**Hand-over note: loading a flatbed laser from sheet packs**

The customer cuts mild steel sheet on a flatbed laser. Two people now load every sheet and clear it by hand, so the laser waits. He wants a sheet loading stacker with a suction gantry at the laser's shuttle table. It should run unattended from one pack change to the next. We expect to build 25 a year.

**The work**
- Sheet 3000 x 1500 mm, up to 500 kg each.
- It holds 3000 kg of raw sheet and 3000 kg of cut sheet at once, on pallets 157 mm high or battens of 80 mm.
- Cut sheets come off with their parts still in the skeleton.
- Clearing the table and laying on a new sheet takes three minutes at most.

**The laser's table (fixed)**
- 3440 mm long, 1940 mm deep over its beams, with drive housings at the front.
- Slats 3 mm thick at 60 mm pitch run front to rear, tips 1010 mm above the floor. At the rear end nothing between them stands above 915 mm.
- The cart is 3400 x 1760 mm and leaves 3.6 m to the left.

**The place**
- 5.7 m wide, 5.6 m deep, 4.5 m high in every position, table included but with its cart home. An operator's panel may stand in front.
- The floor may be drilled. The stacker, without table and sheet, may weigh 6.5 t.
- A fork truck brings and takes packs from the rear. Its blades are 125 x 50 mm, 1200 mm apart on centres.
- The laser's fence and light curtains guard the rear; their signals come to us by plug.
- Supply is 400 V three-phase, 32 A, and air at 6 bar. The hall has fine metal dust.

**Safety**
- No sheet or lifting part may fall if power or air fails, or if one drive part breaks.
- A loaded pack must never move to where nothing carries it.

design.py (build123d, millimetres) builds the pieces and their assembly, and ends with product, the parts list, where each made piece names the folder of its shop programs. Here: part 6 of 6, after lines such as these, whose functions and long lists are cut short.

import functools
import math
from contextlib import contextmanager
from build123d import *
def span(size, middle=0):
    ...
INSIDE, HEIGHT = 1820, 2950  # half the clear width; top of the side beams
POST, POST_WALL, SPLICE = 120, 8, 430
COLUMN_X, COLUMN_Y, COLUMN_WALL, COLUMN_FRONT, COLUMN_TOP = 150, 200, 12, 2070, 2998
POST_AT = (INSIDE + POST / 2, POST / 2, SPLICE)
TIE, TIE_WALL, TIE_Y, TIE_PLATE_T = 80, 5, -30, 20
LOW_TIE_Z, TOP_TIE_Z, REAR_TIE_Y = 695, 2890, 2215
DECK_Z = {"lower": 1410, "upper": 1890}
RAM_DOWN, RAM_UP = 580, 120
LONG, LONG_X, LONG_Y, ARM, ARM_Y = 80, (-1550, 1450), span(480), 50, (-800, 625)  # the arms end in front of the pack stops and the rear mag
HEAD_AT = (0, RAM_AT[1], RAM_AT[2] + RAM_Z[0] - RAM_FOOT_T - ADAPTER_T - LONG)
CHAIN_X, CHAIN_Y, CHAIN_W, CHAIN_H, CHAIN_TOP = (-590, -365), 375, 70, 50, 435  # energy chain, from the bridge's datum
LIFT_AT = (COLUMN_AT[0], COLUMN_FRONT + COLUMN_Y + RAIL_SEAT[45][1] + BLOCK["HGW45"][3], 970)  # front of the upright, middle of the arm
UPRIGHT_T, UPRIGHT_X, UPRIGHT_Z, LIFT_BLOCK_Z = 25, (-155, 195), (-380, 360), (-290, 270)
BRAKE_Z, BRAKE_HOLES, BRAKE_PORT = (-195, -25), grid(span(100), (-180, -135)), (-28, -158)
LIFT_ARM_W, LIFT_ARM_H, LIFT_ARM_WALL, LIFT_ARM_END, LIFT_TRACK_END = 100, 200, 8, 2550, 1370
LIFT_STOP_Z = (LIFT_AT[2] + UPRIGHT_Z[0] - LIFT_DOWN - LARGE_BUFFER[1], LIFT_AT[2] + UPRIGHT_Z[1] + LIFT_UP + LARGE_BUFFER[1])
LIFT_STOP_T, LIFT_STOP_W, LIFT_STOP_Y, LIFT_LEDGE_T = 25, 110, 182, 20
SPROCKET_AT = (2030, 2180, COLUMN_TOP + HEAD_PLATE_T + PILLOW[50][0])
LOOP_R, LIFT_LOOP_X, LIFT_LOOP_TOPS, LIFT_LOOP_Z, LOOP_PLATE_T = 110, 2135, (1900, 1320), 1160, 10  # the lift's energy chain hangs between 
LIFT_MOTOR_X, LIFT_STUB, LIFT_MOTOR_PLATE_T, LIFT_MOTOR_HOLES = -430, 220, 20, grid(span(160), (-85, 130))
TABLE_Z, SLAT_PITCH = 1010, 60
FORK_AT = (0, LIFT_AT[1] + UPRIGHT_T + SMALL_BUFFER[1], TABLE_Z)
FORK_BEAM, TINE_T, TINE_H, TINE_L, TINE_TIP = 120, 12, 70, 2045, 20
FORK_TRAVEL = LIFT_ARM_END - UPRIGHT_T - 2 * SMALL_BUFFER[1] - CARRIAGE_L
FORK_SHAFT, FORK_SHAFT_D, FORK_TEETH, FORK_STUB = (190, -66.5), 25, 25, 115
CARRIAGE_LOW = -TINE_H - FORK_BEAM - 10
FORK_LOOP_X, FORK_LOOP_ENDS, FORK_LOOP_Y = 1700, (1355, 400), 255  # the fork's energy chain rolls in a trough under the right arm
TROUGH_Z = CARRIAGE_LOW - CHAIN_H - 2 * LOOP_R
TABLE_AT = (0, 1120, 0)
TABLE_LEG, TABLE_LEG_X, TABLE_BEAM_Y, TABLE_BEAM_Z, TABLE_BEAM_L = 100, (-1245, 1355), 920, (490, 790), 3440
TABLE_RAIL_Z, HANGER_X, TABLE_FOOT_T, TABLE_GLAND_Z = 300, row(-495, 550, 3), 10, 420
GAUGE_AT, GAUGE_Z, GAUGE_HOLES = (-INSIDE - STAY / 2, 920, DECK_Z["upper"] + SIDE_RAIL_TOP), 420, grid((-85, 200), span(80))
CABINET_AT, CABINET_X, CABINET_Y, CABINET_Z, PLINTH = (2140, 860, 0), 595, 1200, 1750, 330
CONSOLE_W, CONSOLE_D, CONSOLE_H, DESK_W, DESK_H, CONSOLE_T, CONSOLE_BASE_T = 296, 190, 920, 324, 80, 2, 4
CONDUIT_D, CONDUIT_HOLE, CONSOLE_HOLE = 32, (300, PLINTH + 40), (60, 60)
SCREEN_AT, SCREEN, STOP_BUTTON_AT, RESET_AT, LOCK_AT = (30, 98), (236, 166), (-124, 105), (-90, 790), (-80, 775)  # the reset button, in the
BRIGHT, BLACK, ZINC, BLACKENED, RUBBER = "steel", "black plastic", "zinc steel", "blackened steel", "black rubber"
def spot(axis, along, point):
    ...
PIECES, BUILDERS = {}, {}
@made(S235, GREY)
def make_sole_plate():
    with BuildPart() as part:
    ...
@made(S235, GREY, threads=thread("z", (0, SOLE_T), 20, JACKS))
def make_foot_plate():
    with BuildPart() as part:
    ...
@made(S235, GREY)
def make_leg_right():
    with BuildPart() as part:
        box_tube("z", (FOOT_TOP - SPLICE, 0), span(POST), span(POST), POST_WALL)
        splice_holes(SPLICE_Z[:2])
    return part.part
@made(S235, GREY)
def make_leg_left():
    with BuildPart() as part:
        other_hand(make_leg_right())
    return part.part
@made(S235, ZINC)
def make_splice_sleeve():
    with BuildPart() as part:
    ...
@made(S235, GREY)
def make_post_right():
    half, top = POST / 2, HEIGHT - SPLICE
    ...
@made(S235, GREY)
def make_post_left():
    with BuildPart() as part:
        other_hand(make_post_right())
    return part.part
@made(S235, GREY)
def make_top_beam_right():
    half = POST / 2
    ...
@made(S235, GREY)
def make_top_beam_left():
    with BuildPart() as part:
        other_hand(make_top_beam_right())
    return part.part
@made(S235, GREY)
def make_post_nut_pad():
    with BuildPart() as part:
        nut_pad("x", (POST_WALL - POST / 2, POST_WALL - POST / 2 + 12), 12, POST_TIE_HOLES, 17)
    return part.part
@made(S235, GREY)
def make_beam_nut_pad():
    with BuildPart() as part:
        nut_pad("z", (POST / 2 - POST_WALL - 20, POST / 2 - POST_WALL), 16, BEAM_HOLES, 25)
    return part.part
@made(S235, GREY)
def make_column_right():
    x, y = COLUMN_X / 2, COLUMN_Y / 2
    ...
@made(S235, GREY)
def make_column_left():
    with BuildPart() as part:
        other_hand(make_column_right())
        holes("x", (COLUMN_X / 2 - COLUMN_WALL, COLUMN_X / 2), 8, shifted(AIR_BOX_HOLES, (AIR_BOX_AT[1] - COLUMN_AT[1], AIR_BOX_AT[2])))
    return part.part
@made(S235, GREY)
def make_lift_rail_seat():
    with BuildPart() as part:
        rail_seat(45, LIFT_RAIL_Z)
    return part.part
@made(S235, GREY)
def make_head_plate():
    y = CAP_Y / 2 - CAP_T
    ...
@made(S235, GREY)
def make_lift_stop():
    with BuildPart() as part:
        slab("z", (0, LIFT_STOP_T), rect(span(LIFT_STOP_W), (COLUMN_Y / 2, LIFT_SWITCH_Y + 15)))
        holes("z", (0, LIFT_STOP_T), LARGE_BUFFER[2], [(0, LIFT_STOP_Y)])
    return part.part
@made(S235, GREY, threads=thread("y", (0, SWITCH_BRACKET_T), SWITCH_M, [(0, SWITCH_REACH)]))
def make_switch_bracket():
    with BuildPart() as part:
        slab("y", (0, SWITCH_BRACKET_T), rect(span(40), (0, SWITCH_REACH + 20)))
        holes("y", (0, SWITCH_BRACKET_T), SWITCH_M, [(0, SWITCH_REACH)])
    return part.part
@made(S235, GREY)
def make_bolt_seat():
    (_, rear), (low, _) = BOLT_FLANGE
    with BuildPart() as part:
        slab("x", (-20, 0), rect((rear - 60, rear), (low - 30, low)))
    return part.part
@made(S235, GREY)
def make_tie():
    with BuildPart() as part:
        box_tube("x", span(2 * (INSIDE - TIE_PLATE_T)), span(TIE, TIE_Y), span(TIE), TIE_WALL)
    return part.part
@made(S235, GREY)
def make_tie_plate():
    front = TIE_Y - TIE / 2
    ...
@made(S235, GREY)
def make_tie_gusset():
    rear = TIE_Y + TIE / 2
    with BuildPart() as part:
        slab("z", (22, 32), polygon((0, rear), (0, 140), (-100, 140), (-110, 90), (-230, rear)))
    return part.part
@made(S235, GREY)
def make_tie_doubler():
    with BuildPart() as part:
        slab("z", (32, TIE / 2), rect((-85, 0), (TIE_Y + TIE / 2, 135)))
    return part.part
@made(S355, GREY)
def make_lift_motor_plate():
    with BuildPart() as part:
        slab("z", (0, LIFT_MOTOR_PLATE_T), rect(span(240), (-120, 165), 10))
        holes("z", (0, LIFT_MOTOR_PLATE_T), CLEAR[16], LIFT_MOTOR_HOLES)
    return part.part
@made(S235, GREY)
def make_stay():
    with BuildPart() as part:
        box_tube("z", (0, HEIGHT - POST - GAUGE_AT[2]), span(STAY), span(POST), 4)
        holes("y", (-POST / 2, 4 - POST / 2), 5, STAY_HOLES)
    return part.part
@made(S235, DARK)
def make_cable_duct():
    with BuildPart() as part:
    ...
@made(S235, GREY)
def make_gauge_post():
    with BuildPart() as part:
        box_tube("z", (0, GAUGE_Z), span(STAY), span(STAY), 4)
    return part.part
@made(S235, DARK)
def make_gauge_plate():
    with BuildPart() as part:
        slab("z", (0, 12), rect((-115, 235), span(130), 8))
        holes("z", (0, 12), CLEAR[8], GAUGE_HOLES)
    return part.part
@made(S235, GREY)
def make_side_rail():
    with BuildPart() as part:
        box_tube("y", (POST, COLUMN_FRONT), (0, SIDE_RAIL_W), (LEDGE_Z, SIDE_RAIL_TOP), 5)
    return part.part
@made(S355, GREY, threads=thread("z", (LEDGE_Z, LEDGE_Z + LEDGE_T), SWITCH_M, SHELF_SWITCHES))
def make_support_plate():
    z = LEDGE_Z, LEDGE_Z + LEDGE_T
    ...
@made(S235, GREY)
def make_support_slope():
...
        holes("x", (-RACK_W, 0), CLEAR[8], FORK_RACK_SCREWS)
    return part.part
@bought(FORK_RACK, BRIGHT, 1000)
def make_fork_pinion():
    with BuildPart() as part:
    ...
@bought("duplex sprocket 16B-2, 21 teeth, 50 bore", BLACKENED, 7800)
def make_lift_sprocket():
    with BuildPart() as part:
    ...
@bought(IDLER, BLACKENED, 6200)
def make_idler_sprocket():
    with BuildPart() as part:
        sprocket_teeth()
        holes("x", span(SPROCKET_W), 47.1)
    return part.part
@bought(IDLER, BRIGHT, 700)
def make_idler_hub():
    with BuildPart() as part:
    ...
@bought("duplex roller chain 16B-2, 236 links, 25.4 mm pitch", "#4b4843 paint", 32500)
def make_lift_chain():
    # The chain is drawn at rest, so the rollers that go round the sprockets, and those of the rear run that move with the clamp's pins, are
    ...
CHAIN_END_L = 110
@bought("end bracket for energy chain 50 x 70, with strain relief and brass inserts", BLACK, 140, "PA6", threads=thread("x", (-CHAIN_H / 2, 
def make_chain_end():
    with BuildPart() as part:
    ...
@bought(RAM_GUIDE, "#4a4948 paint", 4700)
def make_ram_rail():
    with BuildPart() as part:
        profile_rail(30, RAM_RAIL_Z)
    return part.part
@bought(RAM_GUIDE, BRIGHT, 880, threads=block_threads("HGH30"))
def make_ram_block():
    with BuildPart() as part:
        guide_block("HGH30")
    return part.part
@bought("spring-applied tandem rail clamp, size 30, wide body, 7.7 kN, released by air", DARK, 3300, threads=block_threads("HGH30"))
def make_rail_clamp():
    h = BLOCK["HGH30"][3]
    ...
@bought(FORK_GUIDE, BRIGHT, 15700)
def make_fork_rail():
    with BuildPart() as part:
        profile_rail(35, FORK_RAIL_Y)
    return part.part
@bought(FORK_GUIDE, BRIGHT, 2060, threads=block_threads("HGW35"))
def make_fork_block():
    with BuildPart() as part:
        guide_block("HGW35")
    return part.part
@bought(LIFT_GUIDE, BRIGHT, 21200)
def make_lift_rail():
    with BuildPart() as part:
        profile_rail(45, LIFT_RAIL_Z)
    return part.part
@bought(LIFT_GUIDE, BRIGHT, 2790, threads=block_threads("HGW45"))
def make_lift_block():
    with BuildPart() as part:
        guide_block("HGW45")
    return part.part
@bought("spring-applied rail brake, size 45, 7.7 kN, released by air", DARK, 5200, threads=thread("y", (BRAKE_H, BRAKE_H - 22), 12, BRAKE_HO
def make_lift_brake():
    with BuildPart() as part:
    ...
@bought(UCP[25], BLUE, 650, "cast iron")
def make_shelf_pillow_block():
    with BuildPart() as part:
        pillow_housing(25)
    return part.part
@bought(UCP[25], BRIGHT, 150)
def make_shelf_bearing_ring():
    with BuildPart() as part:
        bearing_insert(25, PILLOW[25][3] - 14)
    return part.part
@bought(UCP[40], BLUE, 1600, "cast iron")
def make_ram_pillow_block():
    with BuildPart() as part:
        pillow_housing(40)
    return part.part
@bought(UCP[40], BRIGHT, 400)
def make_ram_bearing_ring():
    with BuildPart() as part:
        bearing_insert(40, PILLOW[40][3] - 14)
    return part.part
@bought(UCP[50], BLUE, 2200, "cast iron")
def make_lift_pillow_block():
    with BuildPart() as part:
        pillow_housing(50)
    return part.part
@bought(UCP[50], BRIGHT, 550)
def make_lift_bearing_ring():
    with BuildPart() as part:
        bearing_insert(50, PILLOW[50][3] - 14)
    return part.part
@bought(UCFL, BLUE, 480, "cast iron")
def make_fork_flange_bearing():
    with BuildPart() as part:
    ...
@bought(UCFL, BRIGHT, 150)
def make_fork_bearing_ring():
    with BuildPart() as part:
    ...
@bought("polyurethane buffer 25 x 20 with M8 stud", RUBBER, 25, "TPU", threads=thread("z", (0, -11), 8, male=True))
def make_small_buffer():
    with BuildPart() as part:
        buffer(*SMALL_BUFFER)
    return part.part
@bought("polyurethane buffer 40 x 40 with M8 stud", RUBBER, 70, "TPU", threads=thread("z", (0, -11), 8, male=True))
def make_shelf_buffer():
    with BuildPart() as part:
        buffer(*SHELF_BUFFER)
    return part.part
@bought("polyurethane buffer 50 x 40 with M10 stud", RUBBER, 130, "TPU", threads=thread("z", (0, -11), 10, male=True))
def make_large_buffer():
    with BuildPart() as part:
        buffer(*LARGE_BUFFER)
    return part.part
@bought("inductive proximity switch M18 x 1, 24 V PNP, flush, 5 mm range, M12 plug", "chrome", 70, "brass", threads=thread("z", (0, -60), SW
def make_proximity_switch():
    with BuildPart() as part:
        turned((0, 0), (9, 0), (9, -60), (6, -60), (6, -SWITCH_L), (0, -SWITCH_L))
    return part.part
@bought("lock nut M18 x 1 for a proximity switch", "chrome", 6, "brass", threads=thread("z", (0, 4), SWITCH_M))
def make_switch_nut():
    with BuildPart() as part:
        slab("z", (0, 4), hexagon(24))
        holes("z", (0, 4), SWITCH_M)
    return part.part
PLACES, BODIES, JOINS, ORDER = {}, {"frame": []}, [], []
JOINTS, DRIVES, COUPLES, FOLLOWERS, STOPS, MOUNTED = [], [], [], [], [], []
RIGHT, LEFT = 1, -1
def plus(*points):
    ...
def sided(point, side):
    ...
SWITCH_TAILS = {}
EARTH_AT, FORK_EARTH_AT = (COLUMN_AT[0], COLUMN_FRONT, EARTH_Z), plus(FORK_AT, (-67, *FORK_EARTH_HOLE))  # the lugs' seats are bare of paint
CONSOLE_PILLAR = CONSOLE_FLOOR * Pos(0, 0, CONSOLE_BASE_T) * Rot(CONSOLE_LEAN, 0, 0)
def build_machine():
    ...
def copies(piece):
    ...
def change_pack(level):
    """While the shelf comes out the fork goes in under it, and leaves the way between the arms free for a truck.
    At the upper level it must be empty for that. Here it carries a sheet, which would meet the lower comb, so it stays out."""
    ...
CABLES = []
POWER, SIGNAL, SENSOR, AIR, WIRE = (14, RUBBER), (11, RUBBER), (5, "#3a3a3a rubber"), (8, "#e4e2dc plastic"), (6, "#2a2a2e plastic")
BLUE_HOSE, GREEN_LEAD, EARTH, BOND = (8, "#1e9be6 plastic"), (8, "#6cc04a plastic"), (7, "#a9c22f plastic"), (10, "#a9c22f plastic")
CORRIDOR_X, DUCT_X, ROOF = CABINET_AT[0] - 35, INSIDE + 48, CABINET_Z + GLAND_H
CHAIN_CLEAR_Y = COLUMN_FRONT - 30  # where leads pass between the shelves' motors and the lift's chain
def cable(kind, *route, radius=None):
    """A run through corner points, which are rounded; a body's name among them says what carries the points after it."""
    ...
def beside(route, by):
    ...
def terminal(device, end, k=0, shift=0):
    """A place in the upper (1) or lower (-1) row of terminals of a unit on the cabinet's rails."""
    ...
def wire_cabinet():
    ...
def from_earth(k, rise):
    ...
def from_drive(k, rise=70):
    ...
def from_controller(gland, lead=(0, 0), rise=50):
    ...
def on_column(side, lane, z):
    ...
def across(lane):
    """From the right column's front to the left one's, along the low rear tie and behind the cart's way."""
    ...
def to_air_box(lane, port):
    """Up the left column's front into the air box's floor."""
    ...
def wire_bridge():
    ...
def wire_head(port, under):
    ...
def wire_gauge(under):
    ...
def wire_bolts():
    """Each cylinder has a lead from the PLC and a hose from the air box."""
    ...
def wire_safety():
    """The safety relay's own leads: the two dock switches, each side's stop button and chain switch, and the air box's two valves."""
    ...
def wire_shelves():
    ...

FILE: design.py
def wire_lift(leads):
    start, box, face = from_drive(0, 130), (LIFT_MOTOR_X + 150, SPROCKET_AT[1] + 290, SPROCKET_AT[2] + 60), REAR_TIE_Y - 20
    rail, column, under = GAUGE_AT[2] + 10, COLUMN_FRONT - 10, HEIGHT - POST - 20
    cable(POWER, *start, (POST_AT[0] + 60, start[1][1], rail + 10), (POST_AT[0] + 60, 1600, rail + 10), (POST_AT[0], column, rail), (POST_AT[0], column, under), (INSIDE - 80, column, under), (INSIDE - 200, face, TOP_TIE_Z), (box[0] + 150, face, TOP_TIE_Z),
          (box[0] + 150, face, HEIGHT + 20), (box[0] + 150, *box[1:]), box)
    start, tail = from_controller(2, leads[2]), SWITCH_TAILS["lift down"]
    low = LIFT_STOP_Z[0] - LIFT_STOP_T - 15
    cable(SENSOR, *start, (CORRIDOR_X + 16, *start[-1][1:]), (CORRIDOR_X + 16, start[-1][1], low), (CORRIDOR_X + 16, tail[1] + 40, low), (tail[0], tail[1] + 40, low), plus(tail, (0, 40, 0)), tail)
    start, tail, x = from_controller(3, leads[0]), SWITCH_TAILS["lift up"], INSIDE + COLUMN_X + 8
    high = LIFT_STOP_Z[1] + LIFT_STOP_T + 15
    cable(SENSOR, *start, (x, start[-1][1], rail), (x, column, rail), (x, column, high), (x, tail[1] + 40, high), (tail[0], tail[1] + 40, high), plus(tail, (0, 40, 0)), tail)
    # Two energy chains, each drawn as one sleeve, carry the leads from the column to the lift and from its arm to the fork
    fixed, moving = (LIFT_LOOP_X, COLUMN_FRONT + CHAIN_H / 2, LIFT_LOOP_TOPS[0]), (LIFT_LOOP_X, LIFT_AT[1] - CHAIN_H / 2, LIFT_LOOP_TOPS[1])
    hang = [(*fixed[:2], LIFT_LOOP_Z - LOOP_R), (*moving[:2], LIFT_LOOP_Z - LOOP_R)]
    cable((CHAIN_H, BLACK), plus(fixed, (0, 0, -CHAIN_END_L)), *hang, "lift", plus(moving, (0, 0, -CHAIN_END_L)), radius=LOOP_R)
    lower, upper = (plus(FORK_AT, (FORK_LOOP_X, y, z)) for y, z in zip(FORK_LOOP_ENDS, (TROUGH_Z + CHAIN_H / 2, CARRIAGE_LOW - CHAIN_H / 2)))
    roll = [(FORK_LOOP_X, FORK_AT[1] + FORK_LOOP_Y - LOOP_R, end[2]) for end in (lower, upper)]
    cable((CHAIN_H, BLACK), "lift", plus(lower, (0, -CHAIN_END_L, 0)), *roll, "fork", plus(upper, (0, -CHAIN_END_L, 0)), radius=LOOP_R)
    arm, behind, beam = LIFT_AT[0] + LIFT_ARM_W / 2 + 12, LIFT_AT[1] + 150, FORK_AT[1] + FORK_BEAM + 12

    def to_lift(lane):
        return beside([(LIFT_LOOP_X, fixed[1] - 200, fixed[2] + 110), plus(fixed, (0, 0, 110)), *hang, "lift", plus(moving, (0, 0, 90)), (LIFT_LOOP_X, behind, moving[2] + 90), (LIFT_LOOP_X, behind, LIFT_AT[2] + 60)], (lane, 0, 0))

    def to_fork(lane):
        rear, inner = lower[1] + 120, FORK_LOOP_X - 190
        return [(arm, behind + 200, LIFT_AT[2] + lane), (arm, rear, LIFT_AT[2] + lane), (arm, rear, lower[2])] + beside([
            (FORK_LOOP_X, rear, lower[2]), *roll, "fork", plus(upper, (0, 100, 0)), (inner, upper[1] + 100, upper[2]), (inner, beam, upper[2] + 70 + lane), (300, beam, upper[2] + 70 + lane)], (lane, 0, 0))

    plug, lug = plus(FORK_AT, (0, FORK_SHAFT[0] + 65, FORK_SHAFT[1] - 215)), plus(FORK_EARTH_AT, (-5, 30, 0))
    cable(POWER, *from_drive(4, 130), *to_lift(-18), *to_fork(-10), plus(plug, (150, 110, 0)), plus(plug, (0, 110, 0)), plug, radius=LOOP_R)
    cable(BOND, *from_earth(1, 160), *to_lift(-4), *to_fork(10), plus(lug, (220, 150, 0)), plus(lug, (0, 150, 0)), lug, radius=LOOP_R)
    for n, name in enumerate(("fork in", "fork out"), 1):
        start, tail, y = from_controller(3, leads[n], 120), SWITCH_TAILS[name], LIFT_AT[1] + 700
        end = [(arm, y, LIFT_AT[2] + 60), (arm, y, tail[2] + 60), (tail[0], y, tail[2] + 60)] if n == 1 else [(arm, tail[1], LIFT_AT[2] + 45), (arm, tail[1], tail[2] + 60)]
        cable(SENSOR, *start, *to_lift(1 + 6 * n), (arm, behind + 200, LIFT_AT[2] + 75 - 15 * n), *end, plus(tail, (0, 0, 60)), tail, radius=LOOP_R)
    port, tie, low = plus(LIFT_AT, spot("y", 0, BRAKE_PORT)), LIFT_AT[1] + UPRIGHT_T + TIE + 6, LIFT_AT[2] + UPRIGHT_Z[0] + 30
    cable((6, BLACK), *to_air_box(-19, 105)[::-1], *across(-19)[::-1], on_column(RIGHT, -19, LIFT_LOOP_TOPS[0] - 120), (LIFT_LOOP_X - 60, CHAIN_CLEAR_Y - 20, LIFT_LOOP_TOPS[0] - 120), *to_lift(20),
          (LIFT_LOOP_X, behind, low), (port[0], behind, low), (port[0], behind, port[2]), port, radius=60)
    branch = [(port[0], behind - 40, port[2]), (port[0] - 70, behind - 20, port[2]), (port[0] - 170, tie, LIFT_AT[2] - 250)]
    cable((6, BLACK), "lift", *branch, *[sided(p, LEFT) for p in branch[::-1] + [port]])
    for side in (RIGHT, LEFT):
        cable((6, BLACK), "lift", *[sided(plus(LIFT_AT, (-42, -25, z)), side) for z in span(2 * BRAKE_Z[1])])


def wire_console():
    on_pillar = lambda *point: tuple((CONSOLE_PILLAR * Pos(*point)).position)
    x, z, floor = *CONSOLE_HOLE, CONDUIT_D / 2
    hole = plus(CABINET_AT, (0, *CONDUIT_HOLE))
    conduit = [on_pillar(x, CONSOLE_D - 20, z), on_pillar(x, CONSOLE_D + 30, z), on_pillar(x, CONSOLE_D + 80, z), (-1310, -290, floor + 10), (-1200, -200, floor), (-960, -300, floor), (-770, -170, floor), (-880, 160, floor), (-945, 430, floor), (-800, hole[1], floor),
               (hole[0] - 160, hole[1], floor), plus(hole, (-160, 0, 0)), plus(hole, (-35, 0, 0)), plus(hole, (15, 0, 0))]
    cable((CONDUIT_D, "#d9d6cf plastic"), *conduit, radius=200)
    for (u, v, w), end, lane in (((*SCREEN_AT, CONSOLE_H - 45), terminal("Controller", -1, shift=-113.75), 4), ((*STOP_BUTTON_AT, CONSOLE_H - 50), terminal("Safety relay", -1), -4),
                                 (spot("y", CONSOLE_D - 22, RESET_AT), terminal("Safety relay", -1, shift=4), 10)):
        inside = [on_pillar(u, v, w), on_pillar(u, min(v, 110), CONSOLE_H - 200), on_pillar(x + lane, 50, z + 150), on_pillar(x + lane, 50, z)]
        cable(WIRE, *inside, *beside(conduit[1:-1], (0, 0, lane)), plus(hole, (250, 0, lane)), (hole[0] + 250, *end[1:]), end, radius=200)


def wire_table():
    """The laser's own lead between its table's drives, which runs on inside the legs."""
    y, z = TABLE_AT[1] + TABLE_FRONT + TABLE_LEG / 2, TABLE_BEAM_Z[0] - 40
    hangers = [point for x in HANGER_X for point in ((x, y, z), (x + 275, y, z - 60))][:-1]
    cable((12, "#8b8580 rubber"), (TABLE_LEG_X[0], y, TABLE_GLAND_Z), (TABLE_LEG_X[0] + 200, y, TABLE_GLAND_Z), *hangers, (TABLE_LEG_X[1] - 200, y, TABLE_GLAND_Z), (TABLE_LEG_X[1], y, TABLE_GLAND_Z), radius=300)


def wiring():
    wire_table()
    wire_cabinet()
    port, under = wire_bridge()
    wire_head(port, under)
    wire_gauge(under)
    wire_bolts()
    wire_safety()
    wire_lift(wire_shelves())
    wire_console()
    return CABLES


if __name__ == "__main__":
    build_machine()
    assembly = Compound(children=[
        *copies("Sole plate"),  # Sole plate
        *copies("Foot plate"),  # Foot plate
        *copies("Leg right"),  # Leg right
        *copies("Leg left"),  # Leg left
        *copies("Splice sleeve"),  # Splice sleeve
        *copies("Post right"),  # Post right
        *copies("Post left"),  # Post left
        *copies("Top beam right"),  # Top beam right
        *copies("Top beam left"),  # Top beam left
        *copies("Post nut pad"),  # Post nut pad
        *copies("Beam nut pad"),  # Beam nut pad
        *copies("Column right"),  # Column right
        *copies("Column left"),  # Column left
        *copies("Lift rail seat"),  # Lift rail seat
        *copies("Head plate"),  # Head plate
        *copies("Lift stop"),  # Lift stop
        *copies("Switch bracket"),  # Switch bracket
        *copies("Bolt seat"),  # Bolt seat
        *copies("Tie"),  # Tie
        *copies("Tie plate"),  # Tie plate
        *copies("Tie gusset"),  # Tie gusset
        *copies("Tie doubler"),  # Tie doubler
        *copies("Lift motor plate"),  # Lift motor plate
        *copies("Stay"),  # Stay
        *copies("Cable duct"),  # Cable duct
        *copies("Gauge post"),  # Gauge post
        *copies("Gauge plate"),  # Gauge plate
        *copies("Side rail"),  # Side rail
        *copies("Support plate"),  # Support plate
        *copies("Support slope"),  # Support slope
        *copies("Support gusset"),  # Support gusset
        *copies("Shelf track"),  # Shelf track
        *copies("Track end"),  # Track end
        *copies("Buffer stand"),  # Buffer stand
        *copies("Motor hanger"),  # Motor hanger
        *copies("Pawl lug"),  # Pawl lug
        *copies("Shelf pawl"),  # Shelf pawl
        *copies("Pawl pin"),  # Pawl pin
        *copies("Pawl screw"),  # Pawl screw
        *copies("Deck"),  # Deck
        *copies("Deck apron"),  # Deck apron
        *copies("Shelf corner"),  # Shelf corner
        *copies("Pack stop"),  # Pack stop
        *copies("Pack stop web"),  # Pack stop web
        *copies("Front rib"),  # Front rib
        *copies("Shelf rib"),  # Shelf rib
        *copies("Side bar"),  # Side bar
        *copies("Shelf dog"),  # Shelf dog
        *copies("Comb bar"),  # Comb bar
        *copies("Comb horn"),  # Comb horn
        *copies("Comb"),  # Comb
        *copies("Lower comb"),  # Lower comb
        *copies("Shelf wheel"),  # Shelf wheel
        *copies("Wheel axle"),  # Wheel axle
        *copies("Wheel bearing outer"),  # Wheel bearing outer
        *copies("Wheel bearing inner"),  # Wheel bearing inner
        *copies("Circlip"),  # Circlip
        *copies("Shelf shaft"),  # Shelf shaft
        *copies("Pallet stop"),  # Pallet stop
        *copies("Bridge beam"),  # Bridge beam
        *copies("Bridge base"),  # Bridge base
        *copies("Bridge end"),  # Bridge end
        *copies("Bridge gusset"),  # Bridge gusset
        *copies("Hoisting lug"),  # Hoisting lug
        *copies("Cross plate"),  # Cross plate
        *copies("Bearing riser"),  # Bearing riser
        *copies("Ram motor plate"),  # Ram motor plate
        *copies("Housing seat"),  # Housing seat
        *copies("Seat gusset"),  # Seat gusset
        *copies("Fascia bearer"),  # Fascia bearer
        *copies("Outrigger"),  # Outrigger
        *copies("Chain post"),  # Chain post
        *copies("Junction plate"),  # Junction plate
        *copies("Ram shaft"),  # Ram shaft
        *copies("Housing base"),  # Housing base
        *copies("Housing cheek"),  # Housing cheek
        *copies("Housing bar"),  # Housing bar
        *copies("Guide plate"),  # Guide plate
        *copies("Guide yoke"),  # Guide yoke
        *copies("Switch plate"),  # Switch plate
        *copies("Switch flag"),  # Switch flag
        *copies("Ram"),  # Ram
        *copies("Ram rail seat"),  # Ram rail seat
        *copies("Ram cap"),  # Ram cap
        *copies("Rack spacer"),  # Rack spacer
        *copies("Ram stop"),  # Ram stop
        *copies("Stop gusset"),  # Stop gusset
        *copies("Ram foot"),  # Ram foot
        *copies("Foot cheek"),  # Foot cheek
        *copies("Foot rib"),  # Foot rib
        *copies("Adapter plate"),  # Adapter plate
        *copies("Long profile"),  # Long profile
        *copies("Cup arm"),  # Cup arm
        *copies("Arm cap"),  # Arm cap
        *copies("Slot nut"),  # Slot nut
        *copies("Cup bracket"),  # Cup bracket
        *copies("Cup stem"),  # Cup stem
        *copies("Hose elbow"),  # Hose elbow
        *copies("Hose filter"),  # Hose filter
        *copies("Contact feeler"),  # Contact feeler
        *copies("Heavy washer"),  # Heavy washer
        *copies("Suction cup"),  # Suction cup
        *copies("Chain bracket"),  # Chain bracket
        *copies("Ejector"),  # Ejector
        *copies("Hose block"),  # Hose block
        *copies("Valve board"),  # Valve board
        *copies("Upright"),  # Upright
        *copies("Lift arm right"),  # Lift arm right
        *copies("Lift arm left"),  # Lift arm left
        *copies("Lift knee"),  # Lift knee
        *copies("Lift ledge"),  # Lift ledge
        *copies("Pawl cam"),  # Pawl cam
        *copies("Lift track"),  # Lift track
        *copies("Fork rail seat"),  # Fork rail seat
        *copies("Rail shoulder"),  # Rail shoulder
        *copies("Arm end"),  # Arm end

        *copies("Lift tie"),  # Lift tie
        *copies("Chain anchor"),  # Chain anchor
        *copies("Chain clamp"),  # Chain clamp
        *copies("Chain pin"),  # Chain pin
        *copies("Tension plate"),  # Tension plate
        *copies("Idler guard right"),  # Idler guard right
        *copies("Idler guard left"),  # Idler guard left
        *copies("Guard floor"),  # Guard floor
        *copies("Loop bearer"),  # Loop bearer
        *copies("Loop ear"),  # Loop ear
        *copies("Loop trough"),  # Loop trough
        *copies("Trough hanger"),  # Trough hanger
        *copies("Lift shaft right"),  # Lift shaft right
        *copies("Lift shaft left"),  # Lift shaft left
        *copies("Cap hood"),  # Cap hood
        *copies("Cap side"),  # Cap side
        *copies("Cap slotted side"),  # Cap slotted side
        *copies("Fork beam"),  # Fork beam
        *copies("Carriage plate"),  # Carriage plate
        *copies("Fitting shim"),  # Fitting shim
        *copies("Loop driver"),  # Loop driver
        *copies("Tine lug"),  # Tine lug
        *copies("Tine"),  # Tine
        *copies("Servo bracket"),  # Servo bracket
        *copies("Fork shaft"),  # Fork shaft
        *copies("Cover tray right"),  # Cover tray right
        *copies("Cover tray left"),  # Cover tray left
        *copies("Lower tray"),  # Lower tray
        *copies("Tray rib"),  # Tray rib
        *copies("Nut plate"),  # Nut plate
        *copies("Tray bar"),  # Tray bar
        *copies("Lower shell"),  # Lower shell
        *copies("Upper shell"),  # Upper shell
        *copies("Cover lid"),  # Cover lid
        *copies("Fascia end"),  # Fascia end
        *copies("Fascia end lid"),  # Fascia end lid
        *copies("Fascia"),  # Fascia
        *copies("Fascia joint"),  # Fascia joint
        *copies("Table leg"),  # Table leg
        *copies("Table foot"),  # Table foot
        *copies("Table beam"),  # Table beam
        *copies("Table rail"),  # Table rail
        *copies("Table cross rail"),  # Table cross rail
        *copies("Scrap tray"),  # Scrap tray
        *copies("Table track"),  # Table track
        *copies("Cart stop"),  # Cart stop
        *copies("Table housing"),  # Table housing
        *copies("Table housing side"),  # Table housing side
        *copies("Clevis lug"),  # Clevis lug
        *copies("Table rib"),  # Table rib
        *copies("Cable hanger"),  # Cable hanger
        *copies("Cart beam"),  # Cart beam
        *copies("Cart nut pad"),  # Cart nut pad
        *copies("Cart end"),  # Cart end
        *copies("Roller pad"),  # Roller pad
        *copies("Cart roller"),  # Cart roller
        *copies("Cart guide roller"),  # Cart guide roller
        *copies("Cart drive plate"),  # Cart drive plate
        *copies("Slat holder"),  # Slat holder
        *copies("Slat"),  # Slat
        *copies("Sheet"),  # Sheet
        *copies("Cut sheet"),  # Cut sheet
        *copies("Batten"),  # Batten
        *copies("Pallet"),  # Pallet
        *copies("Console base"),  # Console base
        *copies("Console side"),  # Console side
        *copies("Console front"),  # Console front
        *copies("Console back"),  # Console back
        *copies("Console door"),  # Console door
        *copies("Console desk"),  # Console desk
        *copies("Desk rail"),  # Desk rail
        *copies("Console handle"),  # Console handle
        *copies("Console wheel"),  # Console wheel
        *copies("Touch panel"),  # Touch panel
        *copies("Touch screen"),  # Touch screen
        *copies("Stop collar"),  # Stop collar
        *copies("Stop button"),  # Stop button
        *copies("Reset button"),  # Reset button
        *copies("Castor axle"),  # Castor axle
        *copies("Console lock"),  # Console lock
        *copies("Cabinet"),  # Cabinet
        *copies("Cooler door"),  # Cooler door
        *copies("Cabinet door"),  # Cabinet door
        *copies("Cooler"),  # Cooler
        *copies("Isolator"),  # Isolator
        *copies("Cable gland"),  # Cable gland
        *copies("Conduit gland"),  # Conduit gland
        *copies("Earth lug"),  # Earth lug
        *copies("Laser socket"),  # Laser socket
        *copies("Mains plug"),  # Mains plug
        *copies("Back plate"),  # Back plate
        *copies("Axis drive"),  # Axis drive
        *copies("Din rail"),  # Din rail
        *copies("Controller"),  # Controller
        *copies("Power supply"),  # Power supply
        *copies("Safety relay"),  # Safety relay
        *copies("Contactor"),  # Contactor
        *copies("Circuit breaker"),  # Circuit breaker
        *copies("Cooler breaker"),  # Cooler breaker
        *copies("Fuse module"),  # Fuse module
        *copies("Terminal strip"),  # Terminal strip
        *copies("Junction box"),  # Junction box
        *copies("Junction lid"),  # Junction lid
        *copies("Air box"),  # Air box
        *copies("Table box"),  # Table box
        *copies("Barrier reflector"),  # Barrier reflector
        *copies("Chain switch"),  # Chain switch
        *copies("Gauge body"),  # Gauge body
        *copies("Gauge valves"),  # Gauge valves
        *copies("Gauge cylinder"),  # Gauge cylinder
        *copies("Separator magnet"),  # Separator magnet
        *copies("Rear magnet"),  # Rear magnet
        *copies("Ram gear motor"),  # Ram gear motor
        *copies("Ram motor output"),  # Ram motor output
        *copies("Small coupling"),  # Small coupling
        *copies("Ram coupling"),  # Ram coupling
        *copies("Lift coupling"),  # Lift coupling
        *copies("Bolt cylinder"),  # Bolt cylinder
        *copies("Locking bolt"),  # Locking bolt
        *copies("Lift gear motor"),  # Lift gear motor
        *copies("Lift motor output"),  # Lift motor output
        *copies("Shelf gear motor"),  # Shelf gear motor
        *copies("Shelf motor output"),  # Shelf motor output
        *copies("Fork servo"),  # Fork servo
        *copies("Fork servo output"),  # Fork servo output
        *copies("Ram rack"),  # Ram rack
        *copies("Ram pinion"),  # Ram pinion
        *copies("Shelf rack"),  # Shelf rack
        *copies("Shelf pinion"),  # Shelf pinion
        *copies("Fork rack"),  # Fork rack
        *copies("Fork pinion"),  # Fork pinion
        *copies("Lift sprocket"),  # Lift sprocket
        *copies("Idler sprocket"),  # Idler sprocket
        *copies("Idler hub"),  # Idler hub
        *copies("Lift chain"),  # Lift chain
        *copies("Chain end"),  # Chain end
        *copies("Ram rail"),  # Ram rail
        *copies("Ram block"),  # Ram block
        *copies("Rail clamp"),  # Rail clamp
        *copies("Fork rail"),  # Fork rail
        *copies("Fork block"),  # Fork block
        *copies("Lift rail"),  # Lift rail
        *copies("Lift block"),  # Lift block
        *copies("Lift brake"),  # Lift brake
        *copies("Shelf pillow block"),  # Shelf pillow block
        *copies("Shelf bearing ring"),  # Shelf bearing ring
        *copies("Ram pillow block"),  # Ram pillow block
        *copies("Ram bearing ring"),  # Ram bearing ring
        *copies("Lift pillow block"),  # Lift pillow block
        *copies("Lift bearing ring"),  # Lift bearing ring
        *copies("Fork flange bearing"),  # Fork flange bearing
        *copies("Fork bearing ring"),  # Fork bearing ring
        *copies("Small buffer"),  # Small buffer
        *copies("Shelf buffer"),  # Shelf buffer
        *copies("Large buffer"),  # Large buffer
        *copies("Proximity switch"),  # Proximity switch
        *copies("Switch nut"),  # Switch nut
        *copies("Cross pin 20x70"),  # Cross pin 20x70
        *copies("Cap screw M8x25"),  # Cap screw M8x25
        *copies("Cap screw M12x20"),  # Cap screw M12x20
        *copies("Button screw M5x8"),  # Button screw M5x8
        *copies("Cap screw M16x45"),  # Cap screw M16x45
        *copies("Lock nut M20"),  # Lock nut M20
        *copies("Hexagon screw M20x150"),  # Hexagon screw M20x150
        *copies("Hexagon screw M12x40"),  # Hexagon screw M12x40
        *copies("Hexagon screw M12x35"),  # Hexagon screw M12x35
        *copies("Cross pin 8x50"),  # Cross pin 8x50
        *copies("Hexagon screw M12x30"),  # Hexagon screw M12x30
        *copies("Button screw M8x20"),  # Button screw M8x20
        *copies("Cap screw M8x40"),  # Cap screw M8x40
        *copies("Cap screw M8x55"),  # Cap screw M8x55
        *copies("Nylon-insert nut M8"),  # Nylon-insert nut M8
        *copies("Cap screw M12x40"),  # Cap screw M12x40
        *copies("Cap screw M12x25"),  # Cap screw M12x25
        *copies("Cap screw M8x30"),  # Cap screw M8x30
        *copies("Cap screw M10x35"),  # Cap screw M10x35
        *copies("Cap screw M6x8"),  # Cap screw M6x8
        *copies("Cap screw M6x16"),  # Cap screw M6x16
        *copies("Hexagon screw M12x25"),  # Hexagon screw M12x25
        *copies("Washer M12"),  # Washer M12
        *copies("Cap screw M12x45"),  # Cap screw M12x45
        *copies("Hexagon screw M16x40"),  # Hexagon screw M16x40
        *copies("Cross pin 16x90"),  # Cross pin 16x90
        *copies("Hexagon screw M16x80"),  # Hexagon screw M16x80
        *copies("Cap screw M5x12"),  # Cap screw M5x12
        *copies("Button screw M6x12"),  # Button screw M6x12
        *copies("Cross pin 12x60"),  # Cross pin 12x60
        *copies("Hexagon screw M16x45"),  # Hexagon screw M16x45
        *copies("Cap screw M10x20"),  # Cap screw M10x20
        *copies("Washer M16"),  # Washer M16
        *copies("Hexagon screw M16x35"),  # Hexagon screw M16x35
        *copies("Cross pin 10x30"),  # Cross pin 10x30
        *copies("Washer M8"),  # Washer M8
        *copies("Cap screw M8x16"),  # Cap screw M8x16
        *copies("Stem nut M20"),  # Stem nut M20
        *copies("Cap screw M8x65"),  # Cap screw M8x65
        *copies("Cap screw M10x25"),  # Cap screw M10x25
        *copies("Cap screw M6x12"),  # Cap screw M6x12
        *copies("Pan screw M3x8"),  # Pan screw M3x8
        *copies("Button screw M5x12"),  # Button screw M5x12
        *copies("Cap screw M8x12"),  # Cap screw M8x12
        *copies("Cap screw M6x20"),  # Cap screw M6x20
        *copies("Button screw M8x12"),  # Button screw M8x12
        *copies("Cap screw M5x8"),  # Cap screw M5x8
        *copies("Button screw M4x8"),  # Button screw M4x8
        *copies("Lock nut M8"),  # Lock nut M8
    ])
    product = {
        "name": "Sheet loading stacker with suction gantry",
        "yearly": 25,

        "pieces": PIECES,
        "bodies": BODIES,
        "joins": JOINS,
        # The axes share their room and the PLC interlocks them; "after" gives each only one pose in which its whole range is free
        "joints": sorted(JOINTS, key=lambda joint: (joint["on"] != "frame", joint["type"] != "slide")),
        "stops": STOPS,
        "couples": COUPLES,
        "followers": FOLLOWERS,
        "drives": DRIVES,
        "tools": [{"on": "Long profile-1", "at": [-50, HEAD_AT[1] + LONG_Y[0], HEAD_AT[2]], "payload_kg": 500},
                  {"on": "Tine-9", "at": [0, TABLE_AT[1], TABLE_Z], "payload_kg": 500}],
        # 400 V, three phases, 32 A: plug, isolator, two contactors in series, then a 16 A breaker and a 9.5 A inverter for each axis.
        #   Lift 3 kW 6.4 A, rams 2.2 kW 4.8 A, fork 1 kW 2.5 A, each shelf 2 x 0.37 kW 2.2 A: one hybrid cable from its inverter carries
        #   the phases and earth, the brake's output and the encoder; a shelf's cable loops on to its left motor. The cooler, 2.2 A, has a 6 A breaker.
        #   Frame, fork, cabinet and each of its doors have an earth wire of their own; the console has only 24 V.
        # 24 V, 10 A, 0 V earthed, from the power supply behind the sixth breaker, through 3 A fuses: PLC with touch panel, and safety relay.
        #   Shelf, lift and fork switches, the two bolts' valves and switches and the table's interlock box go to the PLC, each by its own lead.
        #   Two multicores run to the valve board (2 A fuse). It switches eight valves in their plus lines: suction off and blow-off of the three
        #   ejectors, all six behind a common release switch, and the gauge's slide and jaw. Its terminals pass the two ram switches, two feelers,
        #   three vacuum switches, the gauge's reading and end switch and the pressure switch back to the PLC.
        #   The rams creep down, their torque limited to the head's weight, until a feeler trips; if no vacuum follows they rise again.
        # Safety relay: three stop buttons, the two chain switches and, at the connector on the cabinet's roof, the laser's fence and light curtains
        #   round the rear station. It has the inverters brake, and 0.5 s later takes their torque off, drops both contactors, and drops the dump valve
        #   and the rail brake valve, so that bolts and gauge lose their air and the brakes on rams and lift close. A lead tells the PLC.
        #   It gives a shelf's inverter torque only while that level's dock switch sees the lift and both bolts' end switches,
        #   looped on from the PLC's terminals, show them in.
        #   The ejectors draw unless their valves are switched, take their air ahead of the dump valve, and hold the sheet by check valves without it.
        # Air, 6 bar, G1/2 at the air box: 12 mm main to the ejectors, 8 mm to the cups, the gauge and the bolts, 6 mm to the rail clamps and brakes.
        "cables": wiring(),
        "order": ORDER,
        "show": [
            {"move": {"lift": 80, "rams": -265}, "seconds": 0.5},
            {"move": {"fork": FORK_TRAVEL, "rams": RAM_UP}, "seconds": 0.7},
            {"move": {"cart": 1200}, "seconds": 0.4},
            {"move": {"cart": 0}, "seconds": 0.4},
            *[move for level in DECK_Z for move in change_pack(level)],
            {"move": {"lift": 1240}, "seconds": 0.4},
            {"move": {"fork": 0}, "seconds": 0.7},
            {"move": {"rams": -67}, "seconds": 0.4},
        ],
        "carries": [{"on": ["Deck-1"], "newtons": 29400}, {"on": ["Deck-2"], "newtons": 29400}],
        "stands": False,
        "mounted": MOUNTED,
        "beside": ["Console base-1"],
        "tolerances": {"together": [["Housing base", "Housing seat"]]},
        "spec": {"grams": 6540000, "volts": 400, "watts": 8000},
    }
